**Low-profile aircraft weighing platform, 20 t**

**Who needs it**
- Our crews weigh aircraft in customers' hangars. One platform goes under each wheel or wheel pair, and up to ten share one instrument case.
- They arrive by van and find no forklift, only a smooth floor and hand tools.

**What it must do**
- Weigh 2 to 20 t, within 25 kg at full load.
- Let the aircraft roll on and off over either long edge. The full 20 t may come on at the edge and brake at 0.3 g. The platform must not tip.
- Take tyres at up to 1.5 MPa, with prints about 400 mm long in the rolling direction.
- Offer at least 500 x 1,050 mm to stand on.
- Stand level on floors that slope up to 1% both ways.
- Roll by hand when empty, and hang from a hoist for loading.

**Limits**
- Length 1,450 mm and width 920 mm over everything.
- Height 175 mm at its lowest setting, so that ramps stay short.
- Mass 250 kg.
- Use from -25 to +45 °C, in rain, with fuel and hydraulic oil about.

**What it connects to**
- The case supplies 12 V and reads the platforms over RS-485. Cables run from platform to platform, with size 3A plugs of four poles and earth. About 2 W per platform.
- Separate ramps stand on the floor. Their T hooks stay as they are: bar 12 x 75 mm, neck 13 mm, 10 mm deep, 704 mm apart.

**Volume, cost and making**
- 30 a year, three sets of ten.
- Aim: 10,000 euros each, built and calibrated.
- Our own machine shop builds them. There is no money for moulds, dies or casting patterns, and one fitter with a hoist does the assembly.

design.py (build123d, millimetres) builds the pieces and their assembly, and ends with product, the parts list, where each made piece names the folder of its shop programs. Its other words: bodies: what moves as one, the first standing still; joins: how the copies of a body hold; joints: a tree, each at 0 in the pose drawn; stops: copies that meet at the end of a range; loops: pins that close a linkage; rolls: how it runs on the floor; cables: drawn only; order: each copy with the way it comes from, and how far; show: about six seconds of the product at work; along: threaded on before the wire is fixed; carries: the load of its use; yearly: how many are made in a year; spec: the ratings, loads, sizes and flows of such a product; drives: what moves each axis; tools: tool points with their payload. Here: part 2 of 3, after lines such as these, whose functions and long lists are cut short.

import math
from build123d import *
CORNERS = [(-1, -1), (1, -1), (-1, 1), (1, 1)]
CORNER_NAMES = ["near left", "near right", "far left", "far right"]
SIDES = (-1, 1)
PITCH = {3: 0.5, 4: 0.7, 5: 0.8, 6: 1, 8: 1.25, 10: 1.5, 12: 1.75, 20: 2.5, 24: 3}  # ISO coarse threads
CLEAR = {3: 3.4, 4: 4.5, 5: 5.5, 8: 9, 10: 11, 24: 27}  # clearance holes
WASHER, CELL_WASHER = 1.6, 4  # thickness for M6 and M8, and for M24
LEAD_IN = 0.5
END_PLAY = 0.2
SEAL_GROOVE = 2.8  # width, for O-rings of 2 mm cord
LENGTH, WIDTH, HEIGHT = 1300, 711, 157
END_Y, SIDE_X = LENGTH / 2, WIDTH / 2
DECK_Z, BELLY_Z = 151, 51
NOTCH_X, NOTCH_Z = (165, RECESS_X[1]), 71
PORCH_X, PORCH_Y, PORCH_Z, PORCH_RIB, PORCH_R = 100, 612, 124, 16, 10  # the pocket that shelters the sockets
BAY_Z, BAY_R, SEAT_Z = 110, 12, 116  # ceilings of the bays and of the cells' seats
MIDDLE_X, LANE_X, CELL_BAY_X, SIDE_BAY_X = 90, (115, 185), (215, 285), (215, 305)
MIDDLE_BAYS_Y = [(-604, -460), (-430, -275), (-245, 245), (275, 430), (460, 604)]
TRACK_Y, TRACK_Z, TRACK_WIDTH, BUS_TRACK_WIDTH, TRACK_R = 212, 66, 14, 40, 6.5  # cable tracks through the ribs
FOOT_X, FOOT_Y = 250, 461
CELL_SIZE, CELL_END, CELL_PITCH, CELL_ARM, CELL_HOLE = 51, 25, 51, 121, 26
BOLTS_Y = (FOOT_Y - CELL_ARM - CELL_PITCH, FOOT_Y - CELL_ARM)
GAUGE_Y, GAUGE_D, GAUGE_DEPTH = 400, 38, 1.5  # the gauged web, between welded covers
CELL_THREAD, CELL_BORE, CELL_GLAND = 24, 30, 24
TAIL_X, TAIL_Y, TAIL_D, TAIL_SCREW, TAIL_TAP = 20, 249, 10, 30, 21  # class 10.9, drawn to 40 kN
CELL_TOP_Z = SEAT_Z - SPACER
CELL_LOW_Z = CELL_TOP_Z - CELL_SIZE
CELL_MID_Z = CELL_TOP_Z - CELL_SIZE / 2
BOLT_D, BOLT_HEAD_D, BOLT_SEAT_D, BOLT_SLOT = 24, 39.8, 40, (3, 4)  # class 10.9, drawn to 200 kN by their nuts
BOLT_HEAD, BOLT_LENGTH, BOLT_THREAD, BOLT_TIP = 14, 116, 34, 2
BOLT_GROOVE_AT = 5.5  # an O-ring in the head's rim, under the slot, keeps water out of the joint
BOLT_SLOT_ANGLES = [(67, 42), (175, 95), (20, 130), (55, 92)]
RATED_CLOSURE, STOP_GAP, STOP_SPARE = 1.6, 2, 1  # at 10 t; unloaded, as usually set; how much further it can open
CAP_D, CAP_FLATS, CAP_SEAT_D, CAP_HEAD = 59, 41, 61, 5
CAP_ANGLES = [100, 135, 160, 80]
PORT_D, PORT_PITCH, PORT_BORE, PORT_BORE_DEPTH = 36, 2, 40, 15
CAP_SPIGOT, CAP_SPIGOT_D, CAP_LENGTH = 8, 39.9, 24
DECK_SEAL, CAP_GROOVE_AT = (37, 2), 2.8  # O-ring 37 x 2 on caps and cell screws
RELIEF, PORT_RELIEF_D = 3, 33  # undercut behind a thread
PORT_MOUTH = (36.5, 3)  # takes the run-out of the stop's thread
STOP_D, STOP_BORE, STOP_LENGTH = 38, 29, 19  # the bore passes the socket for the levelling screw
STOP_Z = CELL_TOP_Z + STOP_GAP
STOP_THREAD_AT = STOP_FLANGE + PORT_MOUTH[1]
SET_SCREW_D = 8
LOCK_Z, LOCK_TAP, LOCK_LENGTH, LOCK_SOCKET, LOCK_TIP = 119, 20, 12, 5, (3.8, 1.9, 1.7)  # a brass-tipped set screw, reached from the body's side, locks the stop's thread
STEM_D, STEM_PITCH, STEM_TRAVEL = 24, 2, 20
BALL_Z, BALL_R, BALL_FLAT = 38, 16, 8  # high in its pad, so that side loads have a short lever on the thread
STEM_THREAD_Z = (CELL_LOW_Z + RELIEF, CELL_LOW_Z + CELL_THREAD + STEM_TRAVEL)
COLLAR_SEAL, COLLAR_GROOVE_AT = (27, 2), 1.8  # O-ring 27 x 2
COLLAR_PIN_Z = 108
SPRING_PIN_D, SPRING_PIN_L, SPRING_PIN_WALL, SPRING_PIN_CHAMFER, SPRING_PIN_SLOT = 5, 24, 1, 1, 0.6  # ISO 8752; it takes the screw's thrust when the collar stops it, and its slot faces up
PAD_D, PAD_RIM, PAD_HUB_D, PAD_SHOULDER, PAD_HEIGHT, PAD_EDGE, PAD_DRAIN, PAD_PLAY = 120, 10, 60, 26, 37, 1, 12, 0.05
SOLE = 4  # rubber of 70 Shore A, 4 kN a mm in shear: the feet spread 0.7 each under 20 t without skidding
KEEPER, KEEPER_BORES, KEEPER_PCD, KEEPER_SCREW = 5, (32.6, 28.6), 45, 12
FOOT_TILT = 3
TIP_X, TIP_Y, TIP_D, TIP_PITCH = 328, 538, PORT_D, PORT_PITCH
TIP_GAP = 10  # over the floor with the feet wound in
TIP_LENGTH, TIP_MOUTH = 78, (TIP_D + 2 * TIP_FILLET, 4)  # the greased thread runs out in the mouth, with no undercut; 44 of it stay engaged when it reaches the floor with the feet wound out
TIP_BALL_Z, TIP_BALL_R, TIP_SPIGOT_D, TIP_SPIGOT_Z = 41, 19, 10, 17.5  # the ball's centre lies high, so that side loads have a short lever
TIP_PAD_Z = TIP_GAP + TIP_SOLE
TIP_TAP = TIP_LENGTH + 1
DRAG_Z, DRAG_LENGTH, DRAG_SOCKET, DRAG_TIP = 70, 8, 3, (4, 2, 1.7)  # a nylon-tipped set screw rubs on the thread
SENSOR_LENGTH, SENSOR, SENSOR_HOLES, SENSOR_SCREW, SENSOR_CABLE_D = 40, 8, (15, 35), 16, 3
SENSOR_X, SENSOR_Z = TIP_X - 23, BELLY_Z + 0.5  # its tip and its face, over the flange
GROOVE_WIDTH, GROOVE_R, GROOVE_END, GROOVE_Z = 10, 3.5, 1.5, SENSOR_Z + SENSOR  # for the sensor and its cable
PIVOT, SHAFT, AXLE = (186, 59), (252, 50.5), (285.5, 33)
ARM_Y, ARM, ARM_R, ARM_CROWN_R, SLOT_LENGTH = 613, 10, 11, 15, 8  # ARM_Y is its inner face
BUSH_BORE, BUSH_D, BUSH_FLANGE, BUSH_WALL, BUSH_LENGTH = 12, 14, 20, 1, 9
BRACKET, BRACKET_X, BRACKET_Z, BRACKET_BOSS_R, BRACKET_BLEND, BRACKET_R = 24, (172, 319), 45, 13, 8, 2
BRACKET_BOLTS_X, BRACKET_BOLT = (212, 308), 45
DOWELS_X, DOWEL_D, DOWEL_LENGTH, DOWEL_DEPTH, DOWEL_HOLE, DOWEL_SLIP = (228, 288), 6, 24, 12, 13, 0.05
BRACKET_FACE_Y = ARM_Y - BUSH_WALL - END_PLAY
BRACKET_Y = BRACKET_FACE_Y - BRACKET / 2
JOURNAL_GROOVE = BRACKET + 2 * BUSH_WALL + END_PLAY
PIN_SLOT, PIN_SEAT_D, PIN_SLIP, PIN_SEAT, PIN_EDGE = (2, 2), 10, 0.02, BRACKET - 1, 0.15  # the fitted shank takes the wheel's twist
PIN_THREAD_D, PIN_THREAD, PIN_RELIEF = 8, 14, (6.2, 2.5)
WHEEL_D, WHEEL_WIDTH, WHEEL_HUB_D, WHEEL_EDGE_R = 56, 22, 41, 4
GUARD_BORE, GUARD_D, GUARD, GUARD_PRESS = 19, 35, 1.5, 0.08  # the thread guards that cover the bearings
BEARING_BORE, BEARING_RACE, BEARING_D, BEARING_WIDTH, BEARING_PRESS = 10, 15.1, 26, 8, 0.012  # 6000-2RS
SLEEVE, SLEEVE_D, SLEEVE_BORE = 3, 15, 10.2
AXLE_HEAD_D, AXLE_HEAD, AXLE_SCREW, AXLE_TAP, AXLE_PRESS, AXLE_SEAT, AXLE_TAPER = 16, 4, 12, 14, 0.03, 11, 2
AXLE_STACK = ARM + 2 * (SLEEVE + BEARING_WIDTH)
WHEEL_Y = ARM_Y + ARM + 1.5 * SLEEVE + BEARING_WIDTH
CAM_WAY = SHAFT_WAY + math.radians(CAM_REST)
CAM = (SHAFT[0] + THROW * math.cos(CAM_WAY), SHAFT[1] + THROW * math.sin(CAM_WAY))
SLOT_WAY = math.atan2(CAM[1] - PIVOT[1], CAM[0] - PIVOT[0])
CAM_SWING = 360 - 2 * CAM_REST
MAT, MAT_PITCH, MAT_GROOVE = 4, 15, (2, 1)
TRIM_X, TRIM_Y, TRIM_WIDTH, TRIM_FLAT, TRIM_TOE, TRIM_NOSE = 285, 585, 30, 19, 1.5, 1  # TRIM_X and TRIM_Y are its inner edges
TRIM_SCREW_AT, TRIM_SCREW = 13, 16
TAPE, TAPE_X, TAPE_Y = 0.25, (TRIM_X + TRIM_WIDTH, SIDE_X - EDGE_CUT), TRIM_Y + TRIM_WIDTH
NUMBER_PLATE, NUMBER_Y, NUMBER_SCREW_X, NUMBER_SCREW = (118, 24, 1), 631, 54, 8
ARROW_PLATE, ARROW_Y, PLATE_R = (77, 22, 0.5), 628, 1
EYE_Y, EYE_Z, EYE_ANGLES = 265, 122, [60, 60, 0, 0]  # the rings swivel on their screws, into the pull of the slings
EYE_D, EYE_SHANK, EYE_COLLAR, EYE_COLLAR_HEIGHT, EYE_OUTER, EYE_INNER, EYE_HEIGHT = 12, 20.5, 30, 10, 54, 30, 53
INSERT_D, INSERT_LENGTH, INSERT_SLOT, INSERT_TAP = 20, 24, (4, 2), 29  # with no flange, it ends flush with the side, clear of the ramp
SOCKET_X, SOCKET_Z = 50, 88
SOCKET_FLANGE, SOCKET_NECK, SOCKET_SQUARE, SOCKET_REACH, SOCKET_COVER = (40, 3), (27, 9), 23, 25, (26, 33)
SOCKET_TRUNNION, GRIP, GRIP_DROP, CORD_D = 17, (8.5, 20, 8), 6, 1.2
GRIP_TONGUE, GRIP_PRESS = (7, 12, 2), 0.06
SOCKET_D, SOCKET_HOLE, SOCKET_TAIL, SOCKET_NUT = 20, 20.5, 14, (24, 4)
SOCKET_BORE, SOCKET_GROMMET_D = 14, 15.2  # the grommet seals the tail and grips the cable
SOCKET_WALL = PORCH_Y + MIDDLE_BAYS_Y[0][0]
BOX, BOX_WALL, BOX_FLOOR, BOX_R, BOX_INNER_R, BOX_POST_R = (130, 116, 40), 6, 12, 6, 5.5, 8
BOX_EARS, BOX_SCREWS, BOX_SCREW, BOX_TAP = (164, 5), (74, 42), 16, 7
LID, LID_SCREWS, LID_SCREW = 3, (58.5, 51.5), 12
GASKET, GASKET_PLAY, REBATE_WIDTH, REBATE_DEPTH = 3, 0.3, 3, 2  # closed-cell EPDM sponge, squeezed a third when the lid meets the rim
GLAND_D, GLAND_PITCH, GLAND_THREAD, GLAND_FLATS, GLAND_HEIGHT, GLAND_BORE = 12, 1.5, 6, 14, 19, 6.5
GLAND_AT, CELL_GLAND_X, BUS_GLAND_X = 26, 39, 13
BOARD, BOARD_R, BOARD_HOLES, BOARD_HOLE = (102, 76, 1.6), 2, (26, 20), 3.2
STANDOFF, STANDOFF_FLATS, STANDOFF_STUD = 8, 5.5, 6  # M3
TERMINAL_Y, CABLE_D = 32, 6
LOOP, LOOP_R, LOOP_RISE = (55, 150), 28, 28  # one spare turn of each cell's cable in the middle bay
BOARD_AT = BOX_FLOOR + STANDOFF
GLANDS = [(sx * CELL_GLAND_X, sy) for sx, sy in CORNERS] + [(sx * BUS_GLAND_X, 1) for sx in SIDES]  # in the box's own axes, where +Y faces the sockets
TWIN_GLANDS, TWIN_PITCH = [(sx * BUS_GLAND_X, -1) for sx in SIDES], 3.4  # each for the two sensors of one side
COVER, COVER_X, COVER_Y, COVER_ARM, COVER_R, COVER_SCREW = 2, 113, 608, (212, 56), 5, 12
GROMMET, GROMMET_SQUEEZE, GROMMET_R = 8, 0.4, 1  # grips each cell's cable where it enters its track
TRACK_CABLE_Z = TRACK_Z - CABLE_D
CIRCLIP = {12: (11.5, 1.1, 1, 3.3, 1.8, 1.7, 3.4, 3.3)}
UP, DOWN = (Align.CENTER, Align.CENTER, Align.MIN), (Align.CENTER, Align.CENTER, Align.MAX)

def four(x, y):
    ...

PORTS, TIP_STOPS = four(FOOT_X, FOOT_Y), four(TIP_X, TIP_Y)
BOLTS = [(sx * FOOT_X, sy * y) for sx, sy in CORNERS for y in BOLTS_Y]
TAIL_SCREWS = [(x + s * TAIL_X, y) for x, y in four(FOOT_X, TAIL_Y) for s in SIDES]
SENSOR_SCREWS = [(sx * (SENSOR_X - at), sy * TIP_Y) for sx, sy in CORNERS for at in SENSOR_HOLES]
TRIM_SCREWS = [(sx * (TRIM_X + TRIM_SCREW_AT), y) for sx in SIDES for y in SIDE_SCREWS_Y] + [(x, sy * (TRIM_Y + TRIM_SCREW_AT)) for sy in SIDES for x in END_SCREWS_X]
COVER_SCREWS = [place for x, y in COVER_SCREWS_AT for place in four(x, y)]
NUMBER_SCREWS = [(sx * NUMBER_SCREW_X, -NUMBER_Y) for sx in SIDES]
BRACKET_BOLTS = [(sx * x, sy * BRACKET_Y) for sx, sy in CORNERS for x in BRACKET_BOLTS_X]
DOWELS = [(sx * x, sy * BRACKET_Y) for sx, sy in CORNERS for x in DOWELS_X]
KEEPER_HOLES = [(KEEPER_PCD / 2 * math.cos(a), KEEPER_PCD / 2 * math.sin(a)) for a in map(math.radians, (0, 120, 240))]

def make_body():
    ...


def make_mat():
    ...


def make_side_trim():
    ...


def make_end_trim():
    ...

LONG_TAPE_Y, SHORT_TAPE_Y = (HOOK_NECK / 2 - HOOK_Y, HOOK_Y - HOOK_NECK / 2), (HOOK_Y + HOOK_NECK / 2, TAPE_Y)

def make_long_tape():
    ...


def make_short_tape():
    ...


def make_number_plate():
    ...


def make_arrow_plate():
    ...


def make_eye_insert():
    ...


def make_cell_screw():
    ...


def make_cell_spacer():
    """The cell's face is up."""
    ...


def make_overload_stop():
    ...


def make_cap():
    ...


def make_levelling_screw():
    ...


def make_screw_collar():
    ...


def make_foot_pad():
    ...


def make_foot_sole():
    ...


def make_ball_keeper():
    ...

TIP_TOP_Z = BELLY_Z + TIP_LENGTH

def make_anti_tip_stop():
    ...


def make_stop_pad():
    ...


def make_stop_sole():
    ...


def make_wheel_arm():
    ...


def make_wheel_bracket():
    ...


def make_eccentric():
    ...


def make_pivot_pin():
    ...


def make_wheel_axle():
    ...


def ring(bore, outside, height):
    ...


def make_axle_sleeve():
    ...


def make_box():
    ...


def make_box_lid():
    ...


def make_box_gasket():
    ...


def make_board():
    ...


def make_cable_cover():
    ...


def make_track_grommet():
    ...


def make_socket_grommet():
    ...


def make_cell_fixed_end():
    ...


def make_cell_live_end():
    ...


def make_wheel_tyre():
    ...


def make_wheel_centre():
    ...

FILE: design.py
def make_wheel_guard():
    with BuildPart() as guard:
        Cylinder(GUARD_D / 2, GUARD, align=DOWN)
        chamfer(guard.edges().group_by(Axis.Z)[-1], LEAD_IN)
        Hole(GUARD_BORE / 2)
    return guard.part


def make_eye_bolt():
    wire = (EYE_OUTER - EYE_INNER) / 2
    with BuildPart() as bolt:
        Cylinder(EYE_D / 2, EYE_SHANK, align=DOWN)
        chamfer(bolt.faces().sort_by(Axis.Z)[0].edges(), 1)
        Cylinder(EYE_COLLAR / 2, 0.45 * EYE_COLLAR_HEIGHT, align=UP)
        with Locations((0, 0, 0.45 * EYE_COLLAR_HEIGHT)):
            Cone(0.49 * EYE_COLLAR, 0.28 * wire, 0.55 * EYE_COLLAR_HEIGHT, align=UP)
        with Locations(Location((0, 0, EYE_HEIGHT - EYE_OUTER / 2), (90, 0, 0))):
            Torus((EYE_OUTER - wire) / 2, wire / 2)
    return bolt.part


def make_socket_housing():
    with BuildPart() as housing:
        Cylinder(SOCKET_D / 2, SOCKET_TAIL, align=DOWN)
        Cylinder(SOCKET_FLANGE[0] / 2, SOCKET_FLANGE[1], align=UP)
        chamfer(housing.edges().group_by(Axis.Z)[-1], 1)
        with BuildSketch():
            RegularPolygon(SOCKET_NECK[0] / 2, 6, major_radius=False)
        extrude(amount=SOCKET_NECK[1])
        with BuildSketch():
            RectangleRounded(SOCKET_SQUARE, SOCKET_SQUARE, 3)
        extrude(amount=SOCKET_REACH)
        with Locations(Location((0, 0, SOCKET_TRUNNION), (90, 0, 0))):  # the lever's trunnions
            Cylinder(2, SOCKET_COVER[0] + 5)
        with Locations((0, 0, -SOCKET_TAIL)):  # room for the cable, up to the insert
            Cylinder(SOCKET_BORE / 2, SOCKET_TAIL, align=UP, mode=Mode.SUBTRACT)
    return housing.part


def make_socket_cover():
    width, reach = SOCKET_COVER
    with BuildPart() as cover:
        with BuildSketch(Plane.XY.offset(SOCKET_REACH - 3)):
            RectangleRounded(width, width, 5)
        extrude(amount=reach - SOCKET_REACH + 3)
        chamfer(cover.edges().group_by(Axis.Z)[-1], 1)
        with BuildSketch(Plane.XY.offset(SOCKET_REACH - 3)):
            RectangleRounded(SOCKET_SQUARE + 0.2, SOCKET_SQUARE + 0.2, 3)
        extrude(amount=3, mode=Mode.SUBTRACT)
        with Locations(Location((0, 0, reach - 4), (90, 0, 0))):  # pins that the lever hooks over
            Cylinder(1.5, width + 5)
        with Locations((0, 0, reach)):  # stud for the cord
            Cylinder(2.5, 2, align=UP)
    return cover.part


def make_socket_lever():
    """Two steel cheeks that turn on the trunnions and hook over the cover's pins, and a bar between them."""
    width, reach = SOCKET_COVER
    with BuildPart() as lever:
        with BuildSketch(Plane.XZ):
            Polygon((-width / 2, 22), (-3, 12), (5, 13), (5, reach), (-width / 2, reach), align=None)
            with Locations((0, SOCKET_TRUNNION)):
                Circle(2, mode=Mode.SUBTRACT)
            with Locations((2.5, reach - 4)):
                SlotOverall(8, 3, mode=Mode.SUBTRACT)
        extrude(amount=width / 2 + 2, both=True)
        Box(2 * width, width + 1, 3 * reach, mode=Mode.SUBTRACT)
        with Locations((-width / 2, 0, reach - 1)):
            Box(1.5, width + 4, 8, align=(Align.MAX, Align.CENTER, Align.MAX))
        with Locations((-width / 2, -GRIP_DROP, reach - GRIP[2] / 2)):  # tongue for the grip
            Box(*GRIP_TONGUE, align=(Align.MAX, Align.CENTER, Align.CENTER))
    return lever.part


def make_socket_grip():
    width, reach = SOCKET_COVER
    with BuildPart() as grip:
        with Locations((-width / 2 - 1.5, -GRIP_DROP, reach)):
            Box(*GRIP, align=(Align.MAX, Align.CENTER, Align.MAX))
        fillet(grip.edges().filter_by(Axis.Y).group_by(Axis.X)[0], 2)
        with Locations((-width / 2, -GRIP_DROP, reach - GRIP[2] / 2)):
            Box(*GRIP_TONGUE[:2], GRIP_TONGUE[2] - GRIP_PRESS, align=(Align.MAX, Align.CENTER, Align.CENTER), mode=Mode.SUBTRACT)
    return grip.part


def cable_gland(bore, *places):
    with BuildPart() as gland:
        Cylinder(GLAND_D / 2, GLAND_THREAD, align=DOWN)
        Cylinder(GLAND_FLATS / 2 - 0.3, GLAND_HEIGHT, align=UP)
        fillet(gland.edges().group_by(Axis.Z)[-1], 2.5)
        with BuildSketch(Plane.XY, Plane.XY.offset(5.6)):  # body and dome nut
            RegularPolygon(GLAND_FLATS / 2, 6, major_radius=False)
        extrude(amount=4.6)
        with Locations(*places):
            Hole(bore / 2)
    return gland.part


def make_cable_gland():
    return cable_gland(GLAND_BORE, (0, 0))


def make_twin_gland():
    return cable_gland(SENSOR_CABLE_D, *[(s * TWIN_PITCH / 2, 0) for s in SIDES])


def make_stop_sensor():
    """Its origin is under its tip, where it senses; the cable leaves toward -X."""
    with BuildPart() as sensor:
        Box(SENSOR_LENGTH, SENSOR, SENSOR, align=(Align.MAX, Align.CENTER, Align.MIN))
        with Locations(*[(-at, 0) for at in SENSOR_HOLES]):
            Hole(CLEAR[3] / 2)
    return sensor.part


def make_flanged_bush():
    with BuildPart() as bush:
        Cylinder(BUSH_D / 2, BUSH_LENGTH - BUSH_WALL, align=DOWN)
        chamfer(bush.edges().group_by(Axis.Z)[0], 0.3)
        Cylinder(BUSH_FLANGE / 2, BUSH_WALL, align=UP)
        Hole(BUSH_BORE / 2)
    return bush.part


def circlip(d):
    groove_d, _, thickness, lug, width, hole, lug_width, gap = CIRCLIP[d]
    inner, across = groove_d / 2, (gap + lug_width) / 2
    with BuildPart() as clip:
        with BuildSketch():
            with Locations((0, 0.2 * width)):
                Circle(inner + 0.8 * width)
            with Locations(*[(s * across, -0.6 * inner) for s in SIDES]):
                Rectangle(lug_width, inner + lug, align=(Align.CENTER, Align.MAX))
            Circle(inner + lug, mode=Mode.INTERSECT)
            Circle(inner, mode=Mode.SUBTRACT)
            Rectangle(gap, inner + 2 * lug, align=(Align.CENTER, Align.MAX), mode=Mode.SUBTRACT)
            with Locations(*[(s * across, -math.sqrt((inner + lug - hole) ** 2 - across**2)) for s in SIDES]):
                Circle(hole / 2, mode=Mode.SUBTRACT)
        extrude(amount=thickness)
    return clip.part


def o_ring(bore, cord):
    with BuildPart() as seal:
        Torus((bore + cord) / 2, cord / 2)
    return seal.part


def hex_nut(d, flats, height):
    with BuildPart() as nut:
        Cylinder(0.578 * flats, height, align=UP)
        chamfer(nut.edges().filter_by(GeomType.CIRCLE), 0.062 * flats)
        with BuildSketch():
            RegularPolygon(flats / 2, 6, major_radius=False)
        extrude(amount=height, mode=Mode.INTERSECT)
        Hole(d / 2)
    return nut.part


def make_pivot_nut():
    """ISO 7040 M8, with its nylon insert."""
    with BuildPart() as nut:
        add(hex_nut(PIN_THREAD_D, 13, 6.8))
        with Locations((0, 0, 6.8)):
            Cone(6.1, 5.2, 2.4, align=UP)
        Hole(PIN_THREAD_D / 2)
    return nut.part


def make_standoff():
    with BuildPart() as standoff:
        Cylinder(0.59 * STANDOFF_FLATS, STANDOFF, align=UP)
        chamfer(standoff.edges().filter_by(GeomType.CIRCLE), 0.08 * STANDOFF_FLATS)
        with BuildSketch():
            RegularPolygon(STANDOFF_FLATS / 2, 6, major_radius=False, rotation=30)
        extrude(amount=STANDOFF, mode=Mode.INTERSECT)
        with Locations((0, 0, STANDOFF)):
            Cylinder(3 / 2, STANDOFF_STUD, align=DOWN, mode=Mode.SUBTRACT)
        Cylinder(3 / 2 - 0.65 * PITCH[3], 1.5 * PITCH[3], align=DOWN)
        with Locations((0, 0, -1.5 * PITCH[3])):
            Cylinder(3 / 2, STANDOFF_STUD - 1.5 * PITCH[3], align=DOWN)
        chamfer(standoff.edges().group_by(Axis.Z)[0], 0.6 * PITCH[3])
    return standoff.part


def make_spring_pin_pin():
    with BuildPart() as pin:
        with Locations((0, 0, -SPRING_PIN_L / 2)):
            Cylinder(SPRING_PIN_D / 2, SPRING_PIN_L)
            chamfer(pin.edges().filter_by(GeomType.CIRCLE), SPRING_PIN_CHAMFER, 0.5 * SPRING_PIN_WALL)
            Cylinder(SPRING_PIN_D / 2 - SPRING_PIN_WALL, SPRING_PIN_L, mode=Mode.SUBTRACT)
        with Locations((0, -SPRING_PIN_D / 2, -SPRING_PIN_L / 2)):
            Box(SPRING_PIN_SLOT, SPRING_PIN_D, SPRING_PIN_L, mode=Mode.SUBTRACT)
    return pin.part


def set_screw(length, socket, tip_d, out, inside):
    """Its soft tip ends on z = 0."""
    with BuildPart() as screw:
        with Locations((0, 0, out)):
            Cylinder(SET_SCREW_D / 2, length - out, align=UP)
            chamfer(screw.edges().filter_by(GeomType.CIRCLE), 0.6 * PITCH[SET_SCREW_D])
            Cylinder(tip_d / 2, inside, align=UP, mode=Mode.SUBTRACT)
        with BuildSketch(Plane.XY.offset(length)):
            RegularPolygon(SET_SCREW_D / 4, 6, major_radius=False)
        extrude(amount=-socket, mode=Mode.SUBTRACT)
    return screw.part


def soft_tip(tip_d, out, inside):
    with BuildPart() as tip:
        Cylinder(tip_d / 2, out + inside, align=UP)
        chamfer(tip.edges().sort_by(Axis.Z)[0], 0.08 * tip_d)
    return tip.part


def dowel(d, length):
    with BuildPart() as pin:
        Cylinder(d / 2, length, align=UP)
        chamfer(pin.edges().filter_by(GeomType.CIRCLE), LEAD_IN)
    return pin.part


# Screw heads: diameter or flats, height, key
HEADS = {("cap", 4): (7, 4, 3), ("cap", 5): (8.5, 5, 4), ("cap", 10): (16, 10, 8), ("button", 3): (5.7, 1.65, 2), ("button", 5): (9.5, 2.75, 3), ("button", 6): (10.5, 3.3, 4), ("sunk", 4): (8.96, 2.48, 2.5), ("hex", 8): (13, 5.3, 0)}


def screw(kind, d, length):
    size, height, key = HEADS[kind, d]
    top = 0 if kind == "sunk" else height
    with BuildPart() as piece:
        Cylinder(d / 2, length, align=DOWN)
        chamfer(piece.edges().group_by(Axis.Z)[0], 0.1 * d)
        if kind == "sunk":
            Cone(d / 2, size / 2, height, align=DOWN)
        elif kind == "hex":
            with BuildSketch():
                RegularPolygon(size / 2, 6, major_radius=False)
            extrude(amount=height)
        else:
            Cylinder(size / 2, height, align=UP)
            fillet(piece.edges().group_by(Axis.Z)[-1], height * (0.8 if kind == "button" else 0.1))
        if key:
            with BuildSketch(Plane.XY.offset(top)):
                RegularPolygon(key / 2, 6, major_radius=False)
            extrude(amount=-0.6 * height, mode=Mode.SUBTRACT)
    return piece.part


# Places


def hanging(x, y, z):
    return Location((x, y, z), (180, 0, 0))


def crosswise(z):
    return Location((0, 0, z), (0, 90, 0))


def from_side(sx, x, y, z):
    """On the side sx, with Z pointing outward."""
    return Location((sx * x, y, z), (0, 90 * sx, 0))


def sideways(sx, sy, out, turn=0):
    """On a long side at an eye, with Z pointing outward."""
    a = math.radians(turn)
    return Plane((sx * (SIDE_X + out), sy * EYE_Y, EYE_Z), (0, math.cos(a), math.sin(a)), (sx, 0, 0)).location


def outward(sx, sy, place, y, way=1):
    """At a place of a wheel unit, with Z pointing out of the end (into it, if way is -1)."""
    return Location((sx * place[0], sy * y, place[1]), (-90 * sy * way, 0, 0))


def on_pivot(sx, sy, y):
    """For the flat pieces of a wheel unit, which are turned over for the other hand."""
    return Plane((sx * PIVOT[0], sy * y, PIVOT[1]), (sx, 0, 0), (0, -sx, 0)).location


def on_foot(sx, sy, z):
    return Location((sx * FOOT_X, sy * FOOT_Y, z), (0, 0, 90 - 90 * sy))


def socket_place(sx):
    return Location((sx * SOCKET_X, -PORCH_Y, SOCKET_Z), (90, 0, 0))


def gland_place(x, sy):
    return Location((x, sy * BOX[1] / 2, GLAND_AT), (-90 * sy, 0, 0))


if __name__ == "__main__":
    in_box = hanging(0, 0, BAY_Z)
    tape_x, tape_z = sum(TAPE_X) / 2, DECK_Z + TAPE / 2
    bearings_y = [ARM_Y + ARM + SLEEVE + k * (SLEEVE + BEARING_WIDTH) for k in (0, 1)]
    side_trim, end_trim, long_tape, short_tape, arrow_plate = make_side_trim(), make_end_trim(), make_long_tape(), make_short_tape(), make_arrow_plate()
    eye_insert, eye_bolt, cell_screw, cell_spacer, overload_stop, cap = make_eye_insert(), make_eye_bolt(), make_cell_screw(), make_cell_spacer(), make_overload_stop(), make_cap()
    fixed_end, live_end, levelling_screw, foot_pad, ball_keeper = make_cell_fixed_end(), make_cell_live_end(), make_levelling_screw(), make_foot_pad(), make_ball_keeper()
    bracket, arm, eccentric, pivot_pin, axle, sleeve, bush = make_wheel_bracket(), make_wheel_arm(), make_eccentric(), make_pivot_pin(), make_wheel_axle(), make_axle_sleeve(), make_flanged_bush()
    tyre, wheel_centre, inner_ring, outer_ring = make_wheel_tyre(), make_wheel_centre(), ring(BEARING_BORE, BEARING_RACE, BEARING_WIDTH), ring(BEARING_RACE + 0.4, BEARING_D, BEARING_WIDTH)
    housing, socket_cover, lever, grip, gland, standoff = make_socket_housing(), make_socket_cover(), make_socket_lever(), make_socket_grip(), make_cable_gland(), make_standoff()
    trim_screw, keeper_screw, plate_screw, board_screw = screw("sunk", 4, TRIM_SCREW), screw("sunk", 4, KEEPER_SCREW), screw("button", 3, NUMBER_SCREW), screw("button", 3, 6)
    bracket_bolt, axle_screw, box_screw, lid_screw, cover_screw = screw("hex", 8, BRACKET_BOLT), screw("button", 6, AXLE_SCREW), screw("cap", 5, BOX_SCREW), screw("cap", 4, LID_SCREW), screw("button", 5, COVER_SCREW)
    cell_nut, socket_nut = hex_nut(BOLT_D, 36, 21.5), hex_nut(SOCKET_D, *SOCKET_NUT)
    cell_washer, bracket_washer, axle_washer = ring(25, 44, CELL_WASHER), ring(8.4, 16, WASHER), ring(6.4, 18, WASHER)
    track_grommet, socket_grommet, pivot_nut = make_track_grommet(), make_socket_grommet(), make_pivot_nut()
    shaft_clip, deck_seal, collar_seal, bracket_dowel = circlip(BUSH_BORE), o_ring(*DECK_SEAL), o_ring(*COLLAR_SEAL), dowel(DOWEL_D, DOWEL_LENGTH)
    screw_collar, collar_pin, foot_sole, wheel_guard = make_screw_collar(), make_spring_pin_pin(), make_foot_sole(), make_wheel_guard()
    anti_tip_stop, stop_pad, stop_sole, stop_sensor, twin_gland = make_anti_tip_stop(), make_stop_pad(), make_stop_sole(), make_stop_sensor(), make_twin_gland()
    drag_screw, drag_tip, lock_screw, lock_tip = set_screw(DRAG_LENGTH, DRAG_SOCKET, *DRAG_TIP), soft_tip(*DRAG_TIP), set_screw(LOCK_LENGTH, LOCK_SOCKET, *LOCK_TIP), soft_tip(*LOCK_TIP)
    tail_screw, sensor_screw = screw("cap", TAIL_D, TAIL_SCREW), screw("button", 3, SENSOR_SCREW)
    drags = [from_side(sx, TIP_X + TIP_D / 2, sy * TIP_Y, DRAG_Z) for sx, sy in CORNERS]
    locks = [from_side(sx, FOOT_X + PORT_D / 2, sy * FOOT_Y, LOCK_Z) for sx, sy in CORNERS]
    assembly = Compound(children=[
        Location() * make_body(),  # Body-1
        Location((0, 0, DECK_Z)) * make_mat(),  # Mat-1
        *[Location((sx * TRIM_X, 0, DECK_Z), (0, 0, -90 * sx)) * side_trim for sx in SIDES],  # Side trim
        *[Location((0, sy * TRIM_Y, DECK_Z), (0, 0, 90 - 90 * sy)) * end_trim for sy in SIDES],  # End trim
        *[Location((x, y, HEIGHT)) * trim_screw for x, y in TRIM_SCREWS],  # Trim screw
        *[Location((sx * tape_x, 0, tape_z), (0, 0, 90 - 90 * sx)) * long_tape for sx in SIDES],  # Long hazard tape
        *[Plane((sx * tape_x, sy * sum(SHORT_TAPE_Y) / 2, tape_z), (sx, 0, 0), (0, 0, sx * sy)).location * short_tape for sx, sy in CORNERS],  # Short hazard tape
        Location((0, -NUMBER_Y, DECK_Z)) * make_number_plate(),  # Number plate-1
        *[Location((x, y, DECK_Z + NUMBER_PLATE[2])) * plate_screw for x, y in NUMBER_SCREWS],  # Plate screw
        *[Location((x, y, DECK_Z)) * arrow_plate for x, y in four(SHAFT[0], ARROW_Y)],  # Arrow plate
        *[sideways(sx, sy, 0) * eye_insert for sx, sy in CORNERS],  # Eye insert
        *[sideways(sx, sy, 0, turn) * eye_bolt for (sx, sy), turn in zip(CORNERS, EYE_ANGLES)],  # Eye bolt
        *[Location((x, y, DECK_Z - BOLT_HEAD), (0, 0, turn)) * cell_screw for (x, y), turn in zip(BOLTS, sum(BOLT_SLOT_ANGLES, ()))],  # Cell screw
        *[Location((x, y, DECK_Z - BOLT_HEAD + BOLT_GROOVE_AT + SEAL_GROOVE / 2)) * deck_seal for x, y in BOLTS],  # Cell screw seal
        *[on_foot(sx, sy, 0) * hanging(0, 0, SEAT_Z) * cell_spacer for sx, sy in CORNERS],  # Cell spacer
        *[hanging(x, y, CELL_TOP_Z) * tail_screw for x, y in TAIL_SCREWS],  # Spacer screw
        *[on_foot(sx, sy, CELL_LOW_Z) * fixed_end for sx, sy in CORNERS],  # Load cell fixed end
        *[on_foot(sx, sy, CELL_LOW_Z) * live_end for sx, sy in CORNERS],  # Load cell live end
        *[hanging(x, y, CELL_LOW_Z) * cell_washer for x, y in BOLTS],  # Cell washer
        *[hanging(x, y, CELL_LOW_Z - CELL_WASHER) * cell_nut for x, y in BOLTS],  # Cell nut
        *[Location((x, y, STOP_Z)) * overload_stop for x, y in PORTS],  # Overload stop
        *[place * lock_screw for place in locks],  # Lock screw
        *[place * lock_tip for place in locks],  # Lock tip
        *[Location((x, y, DECK_Z - CAP_HEAD), (0, 0, turn)) * cap for (x, y), turn in zip(PORTS, CAP_ANGLES)],  # Cap
        *[Location((x, y, DECK_Z - CAP_HEAD - CAP_GROOVE_AT - SEAL_GROOVE / 2)) * deck_seal for x, y in PORTS],  # Cap seal
        *[on_foot(sx, sy, 0) * levelling_screw for sx, sy in CORNERS],  # Levelling screw
        *[on_foot(sx, sy, STEM_THREAD_Z[1]) * screw_collar for sx, sy in CORNERS],  # Screw collar
        *[on_foot(sx, sy, STEM_THREAD_Z[1] + COLLAR_GROOVE_AT + SEAL_GROOVE / 2) * collar_seal for sx, sy in CORNERS],  # Collar O-ring
        *[on_foot(sx, sy, 0) * crosswise(COLLAR_PIN_Z) * Location((0, 0, SPRING_PIN_L / 2), (0, 0, -90)) * collar_pin for sx, sy in CORNERS],  # Collar pin
        *[on_foot(sx, sy, SOLE) * foot_pad for sx, sy in CORNERS],  # Foot pad
        *[on_foot(sx, sy, 0) * foot_sole for sx, sy in CORNERS],  # Foot sole
        *[on_foot(sx, sy, SOLE + PAD_HEIGHT) * ball_keeper for sx, sy in CORNERS],  # Ball keeper
        *[on_foot(sx, sy, SOLE + PAD_HEIGHT + KEEPER) * Location(hole) * keeper_screw for sx, sy in CORNERS for hole in KEEPER_HOLES],  # Keeper screw
        *[Location((x, y, 0)) * anti_tip_stop for x, y in TIP_STOPS],  # Anti-tip stop
        *[Location((x, y, TIP_PAD_Z)) * stop_pad for x, y in TIP_STOPS],  # Stop pad
        *[Location((x, y, TIP_GAP)) * stop_sole for x, y in TIP_STOPS],  # Stop sole
        *[hanging(x, y, TIP_SPIGOT_Z) * axle_washer for x, y in TIP_STOPS],  # Pad washer
        *[hanging(x, y, TIP_SPIGOT_Z - WASHER) * axle_screw for x, y in TIP_STOPS],  # Pad screw
        *[place * drag_screw for place in drags],  # Drag screw
        *[place * drag_tip for place in drags],  # Drag tip
        *[Location((sx * SENSOR_X, sy * TIP_Y, SENSOR_Z), (0, 0, 90 - 90 * sx)) * stop_sensor for sx, sy in CORNERS],  # Stop sensor
        *[hanging(x, y, SENSOR_Z) * sensor_screw for x, y in SENSOR_SCREWS],  # Sensor screw
        *[on_pivot(sx, sy, BRACKET_Y) * bracket for sx, sy in CORNERS],  # Wheel bracket
        *[hanging(x, y, NOTCH_Z + DOWEL_DEPTH) * bracket_dowel for x, y in DOWELS],  # Bracket dowel
        *[hanging(x, y, BRACKET_Z) * bracket_washer for x, y in BRACKET_BOLTS],  # Bracket washer
        *[hanging(x, y, BRACKET_Z - WASHER) * bracket_bolt for x, y in BRACKET_BOLTS],  # Bracket bolt

        *[outward(sx, sy, SHAFT, BRACKET_Y + way * BRACKET / 2, way) * bush for sx, sy in CORNERS for way in SIDES],  # Eccentric bush
        *[Plane((sx * SHAFT[0], sy * (ARM_Y - END_PLAY / 2), SHAFT[1]), (sx * math.cos(CAM_WAY), 0, math.sin(CAM_WAY)), (0, sy, 0)).location * eccentric for sx, sy in CORNERS],  # Eccentric
        *[outward(sx, sy, SHAFT, ARM_Y - END_PLAY / 2 - JOURNAL_GROOVE, -1) * shaft_clip for sx, sy in CORNERS],  # Eccentric circlip
        *[on_pivot(sx, sy, ARM_Y + ARM / 2) * arm for sx, sy in CORNERS],  # Wheel arm
        *[outward(sx, sy, PIVOT, ARM_Y, -1) * bush for sx, sy in CORNERS],  # Arm bush
        *[outward(sx, sy, PIVOT, BRACKET_FACE_Y) * pivot_pin for sx, sy in CORNERS],  # Pivot pin
        *[outward(sx, sy, PIVOT, BRACKET_FACE_Y - BRACKET, -1) * bracket_washer for sx, sy in CORNERS],  # Pivot washer
        *[outward(sx, sy, PIVOT, BRACKET_FACE_Y - BRACKET - WASHER, -1) * pivot_nut for sx, sy in CORNERS],  # Pivot nut
        *[outward(sx, sy, AXLE, ARM_Y) * axle for sx, sy in CORNERS],  # Wheel axle
        *[outward(sx, sy, AXLE, y - SLEEVE) * sleeve for sx, sy in CORNERS for y in bearings_y],  # Axle sleeve
        *[outward(sx, sy, AXLE, y) * inner_ring for sx, sy in CORNERS for y in bearings_y],  # Bearing inner ring
        *[outward(sx, sy, AXLE, y) * outer_ring for sx, sy in CORNERS for y in bearings_y],  # Bearing outer ring
        *[outward(sx, sy, AXLE, WHEEL_Y) * wheel_centre for sx, sy in CORNERS],  # Wheel centre
        *[outward(sx, sy, AXLE, WHEEL_Y) * tyre for sx, sy in CORNERS],  # Wheel tyre
        *[outward(sx, sy, AXLE, WHEEL_Y + way * WHEEL_WIDTH / 2, way) * wheel_guard for sx, sy in CORNERS for way in SIDES],  # Wheel guard
        *[outward(sx, sy, AXLE, ARM_Y + AXLE_STACK) * axle_washer for sx, sy in CORNERS],  # Axle washer
        *[outward(sx, sy, AXLE, ARM_Y + AXLE_STACK + WASHER) * axle_screw for sx, sy in CORNERS],  # Axle screw
        *[socket_place(sx) * housing for sx in SIDES],  # Socket housing
        *[socket_place(sx) * socket_cover for sx in SIDES],  # Socket cover
        *[socket_place(sx) * lever for sx in SIDES],  # Socket lever
        *[socket_place(sx) * grip for sx in SIDES],  # Socket grip
        *[socket_place(sx) * hanging(0, 0, -SOCKET_WALL) * socket_nut for sx in SIDES],  # Socket nut
        *[socket_place(sx) * Location((0, 0, -SOCKET_TAIL)) * socket_grommet for sx in SIDES],  # Socket grommet
        in_box * make_box(),  # Box-1
        *[in_box * Location((x, y, BOX_EARS[1])) * box_screw for x, y in four(*BOX_SCREWS)],  # Box screw
        *[in_box * gland_place(x, sy) * gland for x, sy in GLANDS],  # Cable gland
        *[in_box * gland_place(x, sy) * twin_gland for x, sy in TWIN_GLANDS],  # Twin gland
        *[in_box * Location((x, y, BOARD_AT - STANDOFF)) * standoff for x, y in four(*BOARD_HOLES)],  # Standoff
        in_box * Location((0, 0, BOARD_AT)) * make_board(),  # Board-1
        *[in_box * Location((x, y, BOARD_AT + BOARD[2])) * board_screw for x, y in four(*BOARD_HOLES)],  # Board screw
        in_box * Location((0, 0, BOX[2] - REBATE_DEPTH)) * make_box_gasket(),  # Box gasket-1
        in_box * Location((0, 0, BOX[2])) * make_box_lid(),  # Box lid-1
        *[in_box * Location((x, y, BOX[2] + LID)) * lid_screw for x, y in four(*LID_SCREWS)],  # Lid screw
        *[Plane((sx * (COVER_ARM[0] - GROMMET), sy * TRACK_Y, TRACK_CABLE_Z), (0, sx, 0), (sx, 0, 0)).location * track_grommet for sx, sy in CORNERS],  # Track grommet
        Location((0, 0, BELLY_Z - COVER)) * make_cable_cover(),  # Cable cover-1
        *[hanging(x, y, BELLY_Z - COVER) * cover_screw for x, y in COVER_SCREWS],  # Cover screw
    ])


def made(folder, material, finish, *threads):
    return {"folder": folder, "material": material, "finish": finish, **({"threads": list(threads)} if threads else {})}


def bought(name, material, finish, grams, *threads):
    return {"bought": name, "material": material, "finish": finish, "grams": grams, **({"threads": list(threads)} if threads else {})}


def thread(male, d, pitch, start, end):
    """start and end: points, or heights on the piece's own axis."""
    start, end = ([0, 0, p] if isinstance(p, (int, float)) else list(p) for p in (start, end))
    return {"male": male, "d": d, "pitch": pitch, "from": start, "to": end}


def copies(name, count, corner=0):
    """The copies of a piece, or those at one corner if each has count of them."""
    return [f"{name}-{corner * count + k + 1}" for k in range(count)]


def put(names, way=None, travel=0):
    return {"put": names, **({"from": list(way), "travel": travel} if way else {})}


ABOVE, BELOW = (0, 0, 1), (0, 0, -1)
LEVEL_TURN, TIP_TURN = 360 * STEM_TRAVEL / STEM_PITCH, 360 * (TIP_LENGTH - TIP_MOUTH[1]) / TIP_PITCH
STOP_TURNS = [-360 * STOP_SPARE / PORT_PITCH, 360 * STOP_GAP / PORT_PITCH]
CELL_NAME = "shear beam load cell 10 t, 222 x 51 x 51, 350 ohm, 3 mV/V, IP68, M24 x 2"
WHEEL_NAME = "polyurethane wheel 56 x 22 for two 6000 bearings, 100 kg"
SOCKET_NAME = "panel socket size 3A, 4 poles and earth, 10 A, screw-in housing M20 x 1.5, with lever, cover and nut, IP65"
DRAG_NAME = f"set screw with nylon tip M{SET_SCREW_D} x {DRAG_LENGTH}, socket 4"
LOCK_NAME = f"set screw with brass tip M{SET_SCREW_D} x {LOCK_LENGTH}, socket 4"
PENNY_NAME = "large or penny washer ISO7093 M6, 18 x 1.6, zinc steel"
BUSH_NAME = "flanged composite bush 12 x 14 x 9, flange 20"
BUSH_MATERIAL = "mild steel strip with sintered bronze and PTFE lining"
bodies, joints, joins, stops, loops, cables, feet, wheel_units, tip_stops = {"platform": []}, [], [], [], [], [], [], [], []

for k, ((sx, sy), corner) in enumerate(zip(CORNERS, CORNER_NAMES)):
    n, out, back = k + 1, (0, sy, 0), (0, -sy, 0)
    x, y = sx * FOOT_X, sy * FOOT_Y
    inner_rings, outer_rings, sleeves, bushes, guards = (copies(name, 2, k) for name in ("Bearing inner ring", "Bearing outer ring", "Axle sleeve", "Eccentric bush", "Wheel guard"))
    pivot, shaft, cam, hub = ([sx * place[0], sy * at, place[1]] for place, at in ((PIVOT, ARM_Y + ARM / 2), (SHAFT, BRACKET_Y), (CAM, ARM_Y + ARM / 2), (AXLE, WHEEL_Y)))
    bodies |= {
        f"{corner} cell": [f"Load cell live end-{n}"],
        f"{corner} screw": [f"Levelling screw-{n}", f"Screw collar-{n}", f"Collar O-ring-{n}", f"Collar pin-{n}"],
        f"{corner} foot": [f"Foot pad-{n}", f"Foot sole-{n}", f"Ball keeper-{n}", *copies("Keeper screw", 3, k)],
        f"{corner} overload stop": [f"Overload stop-{n}"],
        f"{corner} anti-tip stop": [f"Anti-tip stop-{n}", f"Pad washer-{n}", f"Pad screw-{n}"],
        f"{corner} stop pad": [f"Stop pad-{n}", f"Stop sole-{n}"],
        f"{corner} eccentric": [f"Eccentric-{n}", f"Eccentric circlip-{n}"],
        f"{corner} arm": [f"Wheel arm-{n}", f"Arm bush-{n}", f"Wheel axle-{n}", f"Axle washer-{n}", f"Axle screw-{n}", *sleeves, *inner_rings],
        f"{corner} wheel": [f"Wheel centre-{n}", f"Wheel tyre-{n}", *outer_rings, *guards],
    }
    joints += [
        # The cell is one welded unit whose web bends
        {"name": f"{corner} weigh", "type": "slide", "on": "platform", "moves": f"{corner} cell", "at": [x, sy * GAUGE_Y, CELL_MID_Z], "axis": ABOVE, "range": [0, STOP_GAP], "holds_by": "load"},
        {"name": f"{corner} limit", "type": "screw", "on": "platform", "moves": f"{corner} overload stop", "at": [x, y, LOCK_Z], "axis": BELOW, "pitch": PORT_PITCH, "range": STOP_TURNS, "holds_by": [f"Lock tip-{n}", f"Overload stop-{n}"]},
        # The screw is turned with a socket, its cap out, and the eccentric with a spanner 200 long. They are jacks: foot and wheel
        # stay on the floor and the platform rises, by up to 20 and 8; the anti-tip stop is run down to the floor. Here the platform is the body that stands still
        {"name": f"{corner} level", "type": "screw", "on": f"{corner} cell", "moves": f"{corner} screw", "at": [x, y, CELL_LOW_Z + CELL_THREAD / 2], "axis": BELOW, "pitch": STEM_PITCH, "range": [0, LEVEL_TURN], "holds_by": [f"Collar O-ring-{n}", f"Load cell live end-{n}"]},
        {"name": f"{corner} edge", "type": "screw", "on": "platform", "moves": f"{corner} anti-tip stop", "at": [sx * TIP_X, sy * TIP_Y, DRAG_Z], "axis": BELOW, "pitch": TIP_PITCH, "range": [0, TIP_TURN], "comes_out": True, "holds_by": [f"Drag tip-{n}", f"Anti-tip stop-{n}"]},
        {"name": f"{corner} pad", "type": "ball", "on": f"{corner} anti-tip stop", "moves": f"{corner} stop pad", "at": [sx * TIP_X, sy * TIP_Y, TIP_BALL_Z], "axis": ABOVE, "range": [-FOOT_TILT, FOOT_TILT]},
        {"name": f"{corner} swivel", "type": "ball", "on": f"{corner} screw", "moves": f"{corner} foot", "at": [x, y, BALL_Z], "axis": ABOVE, "range": [-FOOT_TILT, FOOT_TILT], "slack": True},
        {"name": f"{corner} lift", "type": "hinge", "on": "platform", "moves": f"{corner} eccentric", "at": shaft, "axis": [0, -sx, 0], "range": [0, CAM_SWING]},
        {"name": f"{corner} swing", "type": "hinge", "on": "platform", "moves": f"{corner} arm", "at": pivot, "axis": [0, sx, 0]},
        {"name": f"{corner} roll", "type": "hinge", "on": f"{corner} arm", "moves": f"{corner} wheel", "at": hub, "axis": [0, 1, 0]},
    ]
    loops.append({"between": [f"{corner} arm", f"{corner} eccentric"], "type": "slot", "at": cam, "axis": [0, 1, 0], "along": [sx * math.cos(SLOT_WAY), 0, math.sin(SLOT_WAY)]})
    stops += [
        {"joint": f"{corner} weigh", "at": STOP_GAP, "between": [f"Load cell live end-{n}", f"Overload stop-{n}"]},
        {"joint": f"{corner} level", "at": 0, "between": [f"Levelling screw-{n}", f"Load cell live end-{n}"]},
        {"joint": f"{corner} level", "at": LEVEL_TURN, "between": [f"Screw collar-{n}", f"Load cell live end-{n}"]},
        *[{"joint": f"{corner} limit", "at": at, "between": [f"Overload stop-{n}", other]} for at, other in zip(STOP_TURNS, ("Body-1", f"Load cell live end-{n}"))],
        {"joint": f"{corner} edge", "at": 0, "between": [f"Anti-tip stop-{n}", "Body-1"]},
        *[{"joint": f"{corner} lift", "at": at, "between": [f"Eccentric-{n}", f"Wheel arm-{n}"]} for at in (0, CAM_SWING)],
    ]
    joins += [[name, f"Wheel bracket-{n}", "press"] for name in bushes] + [[name, f"Wheel centre-{n}", "press"] for name in outer_rings + guards]
    joins += [[f"Arm bush-{n}", f"Wheel arm-{n}", "press"], [f"Wheel axle-{n}", f"Wheel arm-{n}", "press"]]  # the axle is also clamped between its head and its screw
    joins += [[f"Collar pin-{n}", f"{name}-{n}", "press"] for name in ("Levelling screw", "Screw collar")]
    joins += [[f"Eccentric circlip-{n}", f"Eccentric-{n}", "snap"], [f"Foot sole-{n}", f"Foot pad-{n}", "glue"], [f"Stop sole-{n}", f"Stop pad-{n}", "glue"]]
    joins += [[f"Axle screw-{n}", f"Wheel axle-{n}", "glue"], [f"Pad screw-{n}", f"Anti-tip stop-{n}", "glue"], *[[name, f"Foot pad-{n}", "glue"] for name in copies("Keeper screw", 3, k)]]  # medium thread locker
    feet += [
        {"group": f"{corner} collar", "steps": [put([f"Screw collar-{n}"]), put([f"Collar O-ring-{n}"], ABOVE, 20)]},
        {"group": f"{corner} leg", "steps": [
            put([f"Foot pad-{n}"]), put([f"Foot sole-{n}"], BELOW, 10), put([f"Levelling screw-{n}"], ABOVE, 25), put([f"Ball keeper-{n}"], ABOVE, 100), put(copies("Keeper screw", 3, k), ABOVE, 20),
            put([f"Load cell fixed end-{n}", f"Load cell live end-{n}"], ABOVE, 75), put([f"@{corner} collar"], ABOVE, 30), put([f"Collar pin-{n}"], (sx, 0, 0), 45)]},
        put([f"@{corner} leg"], BELOW, 110),
    ]
    wheel_units += [
        {"group": f"{corner} roller", "steps": [
            put([f"Wheel centre-{n}", f"Wheel tyre-{n}"]), put([inner_rings[0], outer_rings[0]], back, 15), put([sleeves[1]], out, 20), put([inner_rings[1], outer_rings[1]], out, 15),
            put([guards[0]], back, 5), put([guards[1]], out, 5)]},
        {"group": f"{corner} swing arm", "steps": [
            put([f"Wheel arm-{n}"]), put([f"Arm bush-{n}"], back, 12), put([f"Wheel axle-{n}"], back, 35), put([sleeves[0]], out, 25),
            put([f"@{corner} roller"], out, 25), put([f"Axle washer-{n}"], out, 10), put([f"Axle screw-{n}"], out, 15)]},
        {"group": f"{corner} wheel unit", "steps": [
            put([f"Wheel bracket-{n}"]), put([bushes[0]], back, 12), put([bushes[1]], out, 12), put([f"Eccentric-{n}"], out, 35), put([f"Eccentric circlip-{n}"], back, 8),
            put([f"@{corner} swing arm"], out, 45), put([f"Pivot pin-{n}"], out, 55), put([f"Pivot washer-{n}"], back, 18), put([f"Pivot nut-{n}"], back, 18)]},
        put([f"@{corner} wheel unit"], BELOW, 40),
    ]
    tip_stops += [
        {"group": f"{corner} edge prop", "steps": [
            put([f"Anti-tip stop-{n}"]), put([f"Stop pad-{n}"], BELOW, 20), put([f"Stop sole-{n}"], BELOW, 10), put([f"Pad washer-{n}"], BELOW, 15), put([f"Pad screw-{n}"], BELOW, 20)]},
        put([f"@{corner} edge prop"], BELOW, 110),
        put([f"Drag screw-{n}", f"Drag tip-{n}"], (sx, 0, 0), 20),
    ]
    gland_z = BAY_Z - GLAND_AT
    cables.append({"d": CABLE_D, "finish": "black rubber", "through": [
        ["platform", [x, sy * (BOLTS_Y[0] - CELL_END - CELL_GLAND), CELL_MID_Z], back],
        ["platform", [sx * CELL_BAY_X[0], sy * TRACK_Y, TRACK_CABLE_Z], [-sx, 0, 0]],
        ["platform", [sx * MIDDLE_X, sy * TRACK_Y, TRACK_CABLE_Z], [-sx, 0, 0]],
        *[["platform", [sx * (LOOP[0] + LOOP_R * u), sy * (LOOP[1] + LOOP_R * v), TRACK_CABLE_Z + LOOP_RISE * q / 4], [-sx * v, sy * u, 0]] for q, (u, v) in enumerate([(-1, 0), (0, -1), (1, 0), (0, 1), (-1, 0)])],
        ["platform", [sx * CELL_GLAND_X, sy * (BOX[1] / 2 + GLAND_HEIGHT + CABLE_D), gland_z], back],
        ["platform", [sx * CELL_GLAND_X, sy * TERMINAL_Y, gland_z], back]]})
    # The sensors' glands face the far end, so the cables from the near end pass under the box and turn back
    low, twin_x, turn_y = SENSOR_Z + SENSOR / 2, sx * (BUS_GLAND_X + sy * TWIN_PITCH / 2), BOX[1] / 2 + 2 * GLAND_HEIGHT
    under_box = [[[twin_x, turn_y, low], [0, 1, 0]], [[twin_x, turn_y + (gland_z - low) / 2, (gland_z + low) / 2], ABOVE]]
    cables.append({"d": SENSOR_CABLE_D, "finish": "black rubber", "through": [["platform", *point] for point in [
        *[[[sx * at, sy * TIP_Y, low], [-sx, 0, 0]] for at in (SENSOR_X - SENSOR_LENGTH, MIDDLE_X)],
        *[[[sx * GROOVE_WIDTH / 2, sy * at, low], back] for at in (MIDDLE_BAYS_Y[4][0], MIDDLE_BAYS_Y[2][1])],
        *(under_box if sy < 0 else []),
        *[[[twin_x, at, gland_z], [0, -1, 0]] for at in (turn_y, TERMINAL_Y)]]]})

for sx in SIDES:
    cables.append({"d": CABLE_D, "finish": "grey rubber", "through": [
        ["platform", [sx * SOCKET_X, -PORCH_Y, SOCKET_Z], [0, 1, 0]],
        ["platform", [sx * SOCKET_X, SOCKET_TAIL + CABLE_D - PORCH_Y, SOCKET_Z], [0, 1, 0]],
        ["platform", [sx * BUS_GLAND_X, MIDDLE_BAYS_Y[0][1], TRACK_CABLE_Z], [0, 1, 0]],
        ["platform", [sx * BUS_GLAND_X, MIDDLE_BAYS_Y[2][0], TRACK_CABLE_Z], [0, 1, 0]],
        ["platform", [sx * BUS_GLAND_X, -BOX[1] / 2 - GLAND_HEIGHT - CABLE_D, gland_z], [0, 1, 0]],
        ["platform", [sx * BUS_GLAND_X, -TERMINAL_Y, gland_z], [0, 1, 0]]]})
    stud_y, beside_x = -PORCH_Y - SOCKET_COVER[1] - 1, sx * SOCKET_X + SOCKET_FLANGE[0] / 2 - 2
    cables.append({"d": CORD_D, "finish": "dark grey cord", "through": [  # the cord that keeps the cover
        ["platform", [sx * SOCKET_X + 2.5, stud_y, SOCKET_Z], [1, 0, 0]],
        ["platform", [beside_x - 6, stud_y, SOCKET_Z], [1, 0, 0]],
        ["platform", [beside_x + 4, stud_y + 12, SOCKET_Z - 20], [0, 1, 0]],
        ["platform", [beside_x, -PORCH_Y - SOCKET_FLANGE[1], SOCKET_Z], [0, 1, 0]]]})


def everywhere(joint, value):
    return {f"{corner} {joint}": value for corner in CORNER_NAMES}


product = {
    "name": "Aircraft weighing platform, 20 t",
    "yearly": 30,
    "pieces": {
        "Body": made("body", "aluminium 7075-T6", "#aab0b6 paint",
                     *[thread(False, PORT_D, PORT_PITCH, (x, y, DECK_Z - PORT_BORE_DEPTH), (x, y, BAY_Z + PORT_MOUTH[1])) for x, y in PORTS],
                     *[thread(False, INSERT_D, PITCH[INSERT_D], (sx * SIDE_X, sy * EYE_Y, EYE_Z), (sx * (SIDE_X - INSERT_TAP), sy * EYE_Y, EYE_Z)) for sx, sy in CORNERS],
                     *[thread(False, TIP_D, TIP_PITCH, (x, y, BELLY_Z + TIP_MOUTH[1]), (x, y, BELLY_Z + TIP_TAP)) for x, y in TIP_STOPS]),
        "Mat": made("mat", "rubber NBR", "#3b4050 rubber"),
        "Side trim": made("side_trim", "aluminium 6063-T6", "#d6c3aa paint"),
        "End trim": made("end_trim", "aluminium 6063-T6", "#d6c3aa paint"),
        "Long hazard tape": made("long_tape", "PET", "#f5cf4a plastic"),
        "Short hazard tape": made("short_tape", "PET", "#f5cf4a plastic"),
        "Number plate": made("number_plate", "aluminium 5052-H32", "white paint"),
        "Arrow plate": made("arrow_plate", "aluminium 5052-H32", "white paint"),
        "Eye insert": made("eye_insert", "stainless steel 303", "stainless steel", thread(True, INSERT_D, PITCH[INSERT_D], -INSERT_SLOT[1], -INSERT_LENGTH)),
        "Cell screw": made("cell_screw", "alloy steel 42CrMo4", "zinc steel", thread(True, BOLT_D, PITCH[BOLT_D], BOLT_THREAD - BOLT_LENGTH, -BOLT_LENGTH)),
        "Cell spacer": made("cell_spacer", "alloy steel 42CrMo4", "nickel-plated"),
        "Overload stop": made("overload_stop", "alloy steel 42CrMo4", "zinc steel", thread(True, PORT_D, PORT_PITCH, STOP_THREAD_AT, STOP_LENGTH)),
        "Cap": made("cap", "steel C45", "zinc steel", thread(True, PORT_D, PORT_PITCH, -CAP_SPIGOT - RELIEF, CAP_HEAD - CAP_LENGTH)),
        "Levelling screw": made("levelling_screw", "alloy steel 42CrMo4", "zinc steel", thread(True, STEM_D, STEM_PITCH, *STEM_THREAD_Z)),
        "Foot pad": made("foot_pad", "alloy steel 42CrMo4", "zinc steel"),
        "Foot sole": made("foot_sole", "rubber NBR", "black rubber"),
        "Screw collar": made("screw_collar", "steel C45", "zinc steel"),
        "Anti-tip stop": made("anti_tip_stop", "alloy steel 42CrMo4", "zinc steel", thread(True, TIP_D, TIP_PITCH, BELLY_Z + TIP_MOUTH[1], TIP_TOP_Z)),
        "Stop pad": made("stop_pad", "alloy steel 42CrMo4", "zinc steel"),
        "Stop sole": made("stop_sole", "rubber NBR", "black rubber"),
        "Ball keeper": made("ball_keeper", "steel C45", "zinc steel"),
        "Wheel bracket": made("wheel_bracket", "steel C45", "zinc steel"),
        "Wheel arm": made("wheel_arm", "steel C45", "#8f9078 paint"),
        "Eccentric": made("eccentric", "alloy steel 42CrMo4", "zinc steel"),
        "Pivot pin": made("pivot_pin", "alloy steel 42CrMo4", "zinc steel", thread(True, PIN_THREAD_D, PITCH[PIN_THREAD_D], -PIN_SEAT - PIN_RELIEF[1], -PIN_SEAT - PIN_THREAD)),
        "Wheel axle": made("wheel_axle", "alloy steel 42CrMo4", "zinc steel"),
        "Axle sleeve": made("axle_sleeve", "stainless steel 303", "stainless steel"),
        "Box": made("box", "aluminium 6061-T6", "aluminium"),
        "Box lid": made("box_lid", "aluminium 5052-H32", "aluminium"),
        "Box gasket": made("box_gasket", "foam", "black rubber"),
        "Track grommet": made("track_grommet", "rubber EPDM", "black rubber"),
        "Socket grommet": made("socket_grommet", "rubber EPDM", "black rubber"),
        "Board": made("board", "FR4", "green"),
        "Cable cover": made("cable_cover", "aluminium 5052-H32", "#aab0b6 paint"),
        "Load cell fixed end": bought(CELL_NAME, "alloy steel", "nickel-plated", 2350),
        "Load cell live end": bought(CELL_NAME, "alloy steel", "nickel-plated", 1500, thread(False, STEM_D, STEM_PITCH, 0, CELL_THREAD)),
        "Wheel tyre": bought(WHEEL_NAME, "polyurethane", "#c01626 plastic", 29),
        "Wheel centre": bought(WHEEL_NAME, "aluminium", "aluminium", 45),
        "Wheel guard": bought("thread guard for a wheel, 35 x 19 x 1.5, pressed in", "PA6", "#c9cdd0 plastic", 1.2),
        "Bearing inner ring": {"bought": "BEARING 6000"},
        "Bearing outer ring": {"bought": "BEARING 6000"},
        "Eccentric bush": bought(BUSH_NAME, BUSH_MATERIAL, "tin-plated steel", 4),
        "Arm bush": bought(BUSH_NAME, BUSH_MATERIAL, "tin-plated steel", 4),
        "Eye bolt": bought("swivel eye bolt M12, 500 kg in any direction, zinc-plated", "steel", "zinc steel", 163, thread(True, EYE_D, PITCH[EYE_D], 0, -EYE_SHANK)),
        "Socket housing": bought(SOCKET_NAME, "zinc", "nickel-plated", 60, thread(True, SOCKET_D, 1.5, 0, -SOCKET_TAIL)),
        "Socket cover": bought(SOCKET_NAME, "zinc", "#e6e8e6 paint", 22),
        "Socket lever": bought(SOCKET_NAME, "stainless steel", "stainless steel", 12),
        "Socket grip": bought(SOCKET_NAME, "PA6", "#1f4f9a plastic", 2),
        "Socket nut": bought(SOCKET_NAME, "brass", "nickel-plated", 6, thread(False, SOCKET_D, 1.5, 0, SOCKET_NUT[1])),
        "Cable gland": bought("brass cable gland M12 x 1.5, cable 3 to 6.5 mm, IP68", "brass", "nickel-plated", 9, thread(True, GLAND_D, GLAND_PITCH, 0, -GLAND_THREAD)),
        "Twin gland": bought("brass cable gland M12 x 1.5, with an insert for two cables of 3 mm, IP68", "brass", "nickel-plated", 9, thread(True, GLAND_D, GLAND_PITCH, 0, -GLAND_THREAD)),
        "Stop sensor": bought("inductive sensor 8 x 8 x 40, flush, range 2 mm, NPN normally open, 6 to 30 V, 10 mA, IP67, -40 to 70 C, cable 3 mm", "brass", "nickel-plated", 12),
        "Standoff": bought("male-female hexagon standoff M3 x 8 + 6, 5.5 across flats, brass", "brass", "brass", 1.8, thread(True, 3, PITCH[3], -1.5 * PITCH[3], -STANDOFF_STUD), thread(False, 3, PITCH[3], STANDOFF, STANDOFF - STANDOFF_STUD)),
        "Collar pin": bought("slotted spring pin ISO 8752 5 x 24, heavy duty, 17.54 kN", "spring steel", "oiled spring steel", 2.193),
        "Drag screw": bought(DRAG_NAME, "steel, 45H", "zinc steel", 1.42, thread(True, SET_SCREW_D, PITCH[SET_SCREW_D], DRAG_TIP[1], DRAG_LENGTH)),
        "Drag tip": bought(DRAG_NAME, "PA66", "white nylon", 0.05),
        "Lock screw": bought(LOCK_NAME, "steel, 45H", "zinc steel", 2.52, thread(True, SET_SCREW_D, PITCH[SET_SCREW_D], LOCK_TIP[1], LOCK_LENGTH)),
        "Lock tip": bought(LOCK_NAME, "brass", "brass", 0.35),
        "Eccentric circlip": bought("shaft circlip DIN 471 12 x 1, groove 11.5 x 1.1", "spring steel", "blackened spring steel", 0.5),
        "Axle washer": bought(PENNY_NAME, "mild steel", "zinc steel", 2.8),
        "Pad washer": bought(PENNY_NAME, "mild steel", "zinc steel", 2.8),
        "Cap seal": {"bought": f"ORING {DECK_SEAL[0]}x{DECK_SEAL[1]}"},
        "Cell screw seal": {"bought": f"ORING {DECK_SEAL[0]}x{DECK_SEAL[1]}"},
        "Collar O-ring": {"bought": f"ORING {COLLAR_SEAL[0]}x{COLLAR_SEAL[1]}"},
        "Cell nut": {"bought": "ISO4032 M24"},
        "Cell washer": {"bought": "ISO7089 M24"},
        "Bracket bolt": {"bought": f"ISO4017 M8x{BRACKET_BOLT}"},
        "Bracket washer": {"bought": "ISO7089 M8"},
        "Pivot washer": {"bought": "ISO7089 M8"},
        "Pivot nut": {"bought": "ISO7040 M8"},
        "Bracket dowel": {"bought": f"ISO2338 {DOWEL_D}x{DOWEL_LENGTH}"},
        "Axle screw": {"bought": f"ISO7380 M6x{AXLE_SCREW}", "finish": "zinc steel"},
        "Pad screw": {"bought": f"ISO7380 M6x{AXLE_SCREW}", "finish": "zinc steel"},
        "Spacer screw": {"bought": f"ISO4762 M{TAIL_D}x{TAIL_SCREW}", "finish": "zinc steel"},
        "Sensor screw": {"bought": f"ISO7380 M3x{SENSOR_SCREW}", "finish": "zinc steel"},
        "Trim screw": {"bought": f"ISO10642 M4x{TRIM_SCREW}", "finish": "zinc steel"},
        "Keeper screw": {"bought": f"ISO10642 M4x{KEEPER_SCREW}", "finish": "zinc steel"},
        "Plate screw": {"bought": f"ISO7380 M3x{NUMBER_SCREW}", "finish": "zinc steel"},
        "Board screw": {"bought": "ISO7380 M3x6"},
        "Box screw": {"bought": f"ISO4762 M5x{BOX_SCREW}", "finish": "zinc steel"},
        "Lid screw": {"bought": f"ISO4762 M4x{LID_SCREW}", "finish": "zinc steel"},
        "Cover screw": {"bought": f"ISO7380 M5x{COVER_SCREW} with thread lock", "finish": "zinc steel"},  # precoated to DIN 267-27, since the cover slides under their heads
    },
    "bodies": bodies,
    "joins": joins
    + [[f"Socket grip-{n}", f"Socket lever-{n}", "press"] for n in (1, 2)]
    + [[f"Socket grommet-{n}", f"Socket housing-{n}", "press"] for n in (1, 2)]
    + [["Box gasket-1", "Box-1", "glue"]]
    + [[name, "Body-1", "glue"] for name in copies("Eye insert", 4) + copies("Bracket bolt", 8)]  # medium thread locker
    + [[name, "Body-1", "press"] for name in copies("Bracket dowel", 8)]  # m6 in H7 is only a drive fit; the two blind holes keep each dowel
    + [[name, "Body-1", "glue"] for name in ["Mat-1", *copies("Long hazard tape", 2), *copies("Short hazard tape", 4), *copies("Arrow plate", 4), *copies("Track grommet", 4)]],
    "joints": joints,
    "stops": stops,
    "loops": loops,
    "drives": [],  # no axis is powered: feet and wheels are set with a spanner, and the load bends the cells
    "rolls": {"along": [1, 0, 0], "wheels": [[f"{corner} roll", f"Wheel tyre-{k + 1}"] for k, corner in enumerate(CORNER_NAMES)]},
    "tools": [{"on": "Mat-1", "at": [0, 0, DECK_Z + MAT], "payload_kg": 20000}],
    "carries": [{"on": ["Mat-1"], "newtons": 196000}],
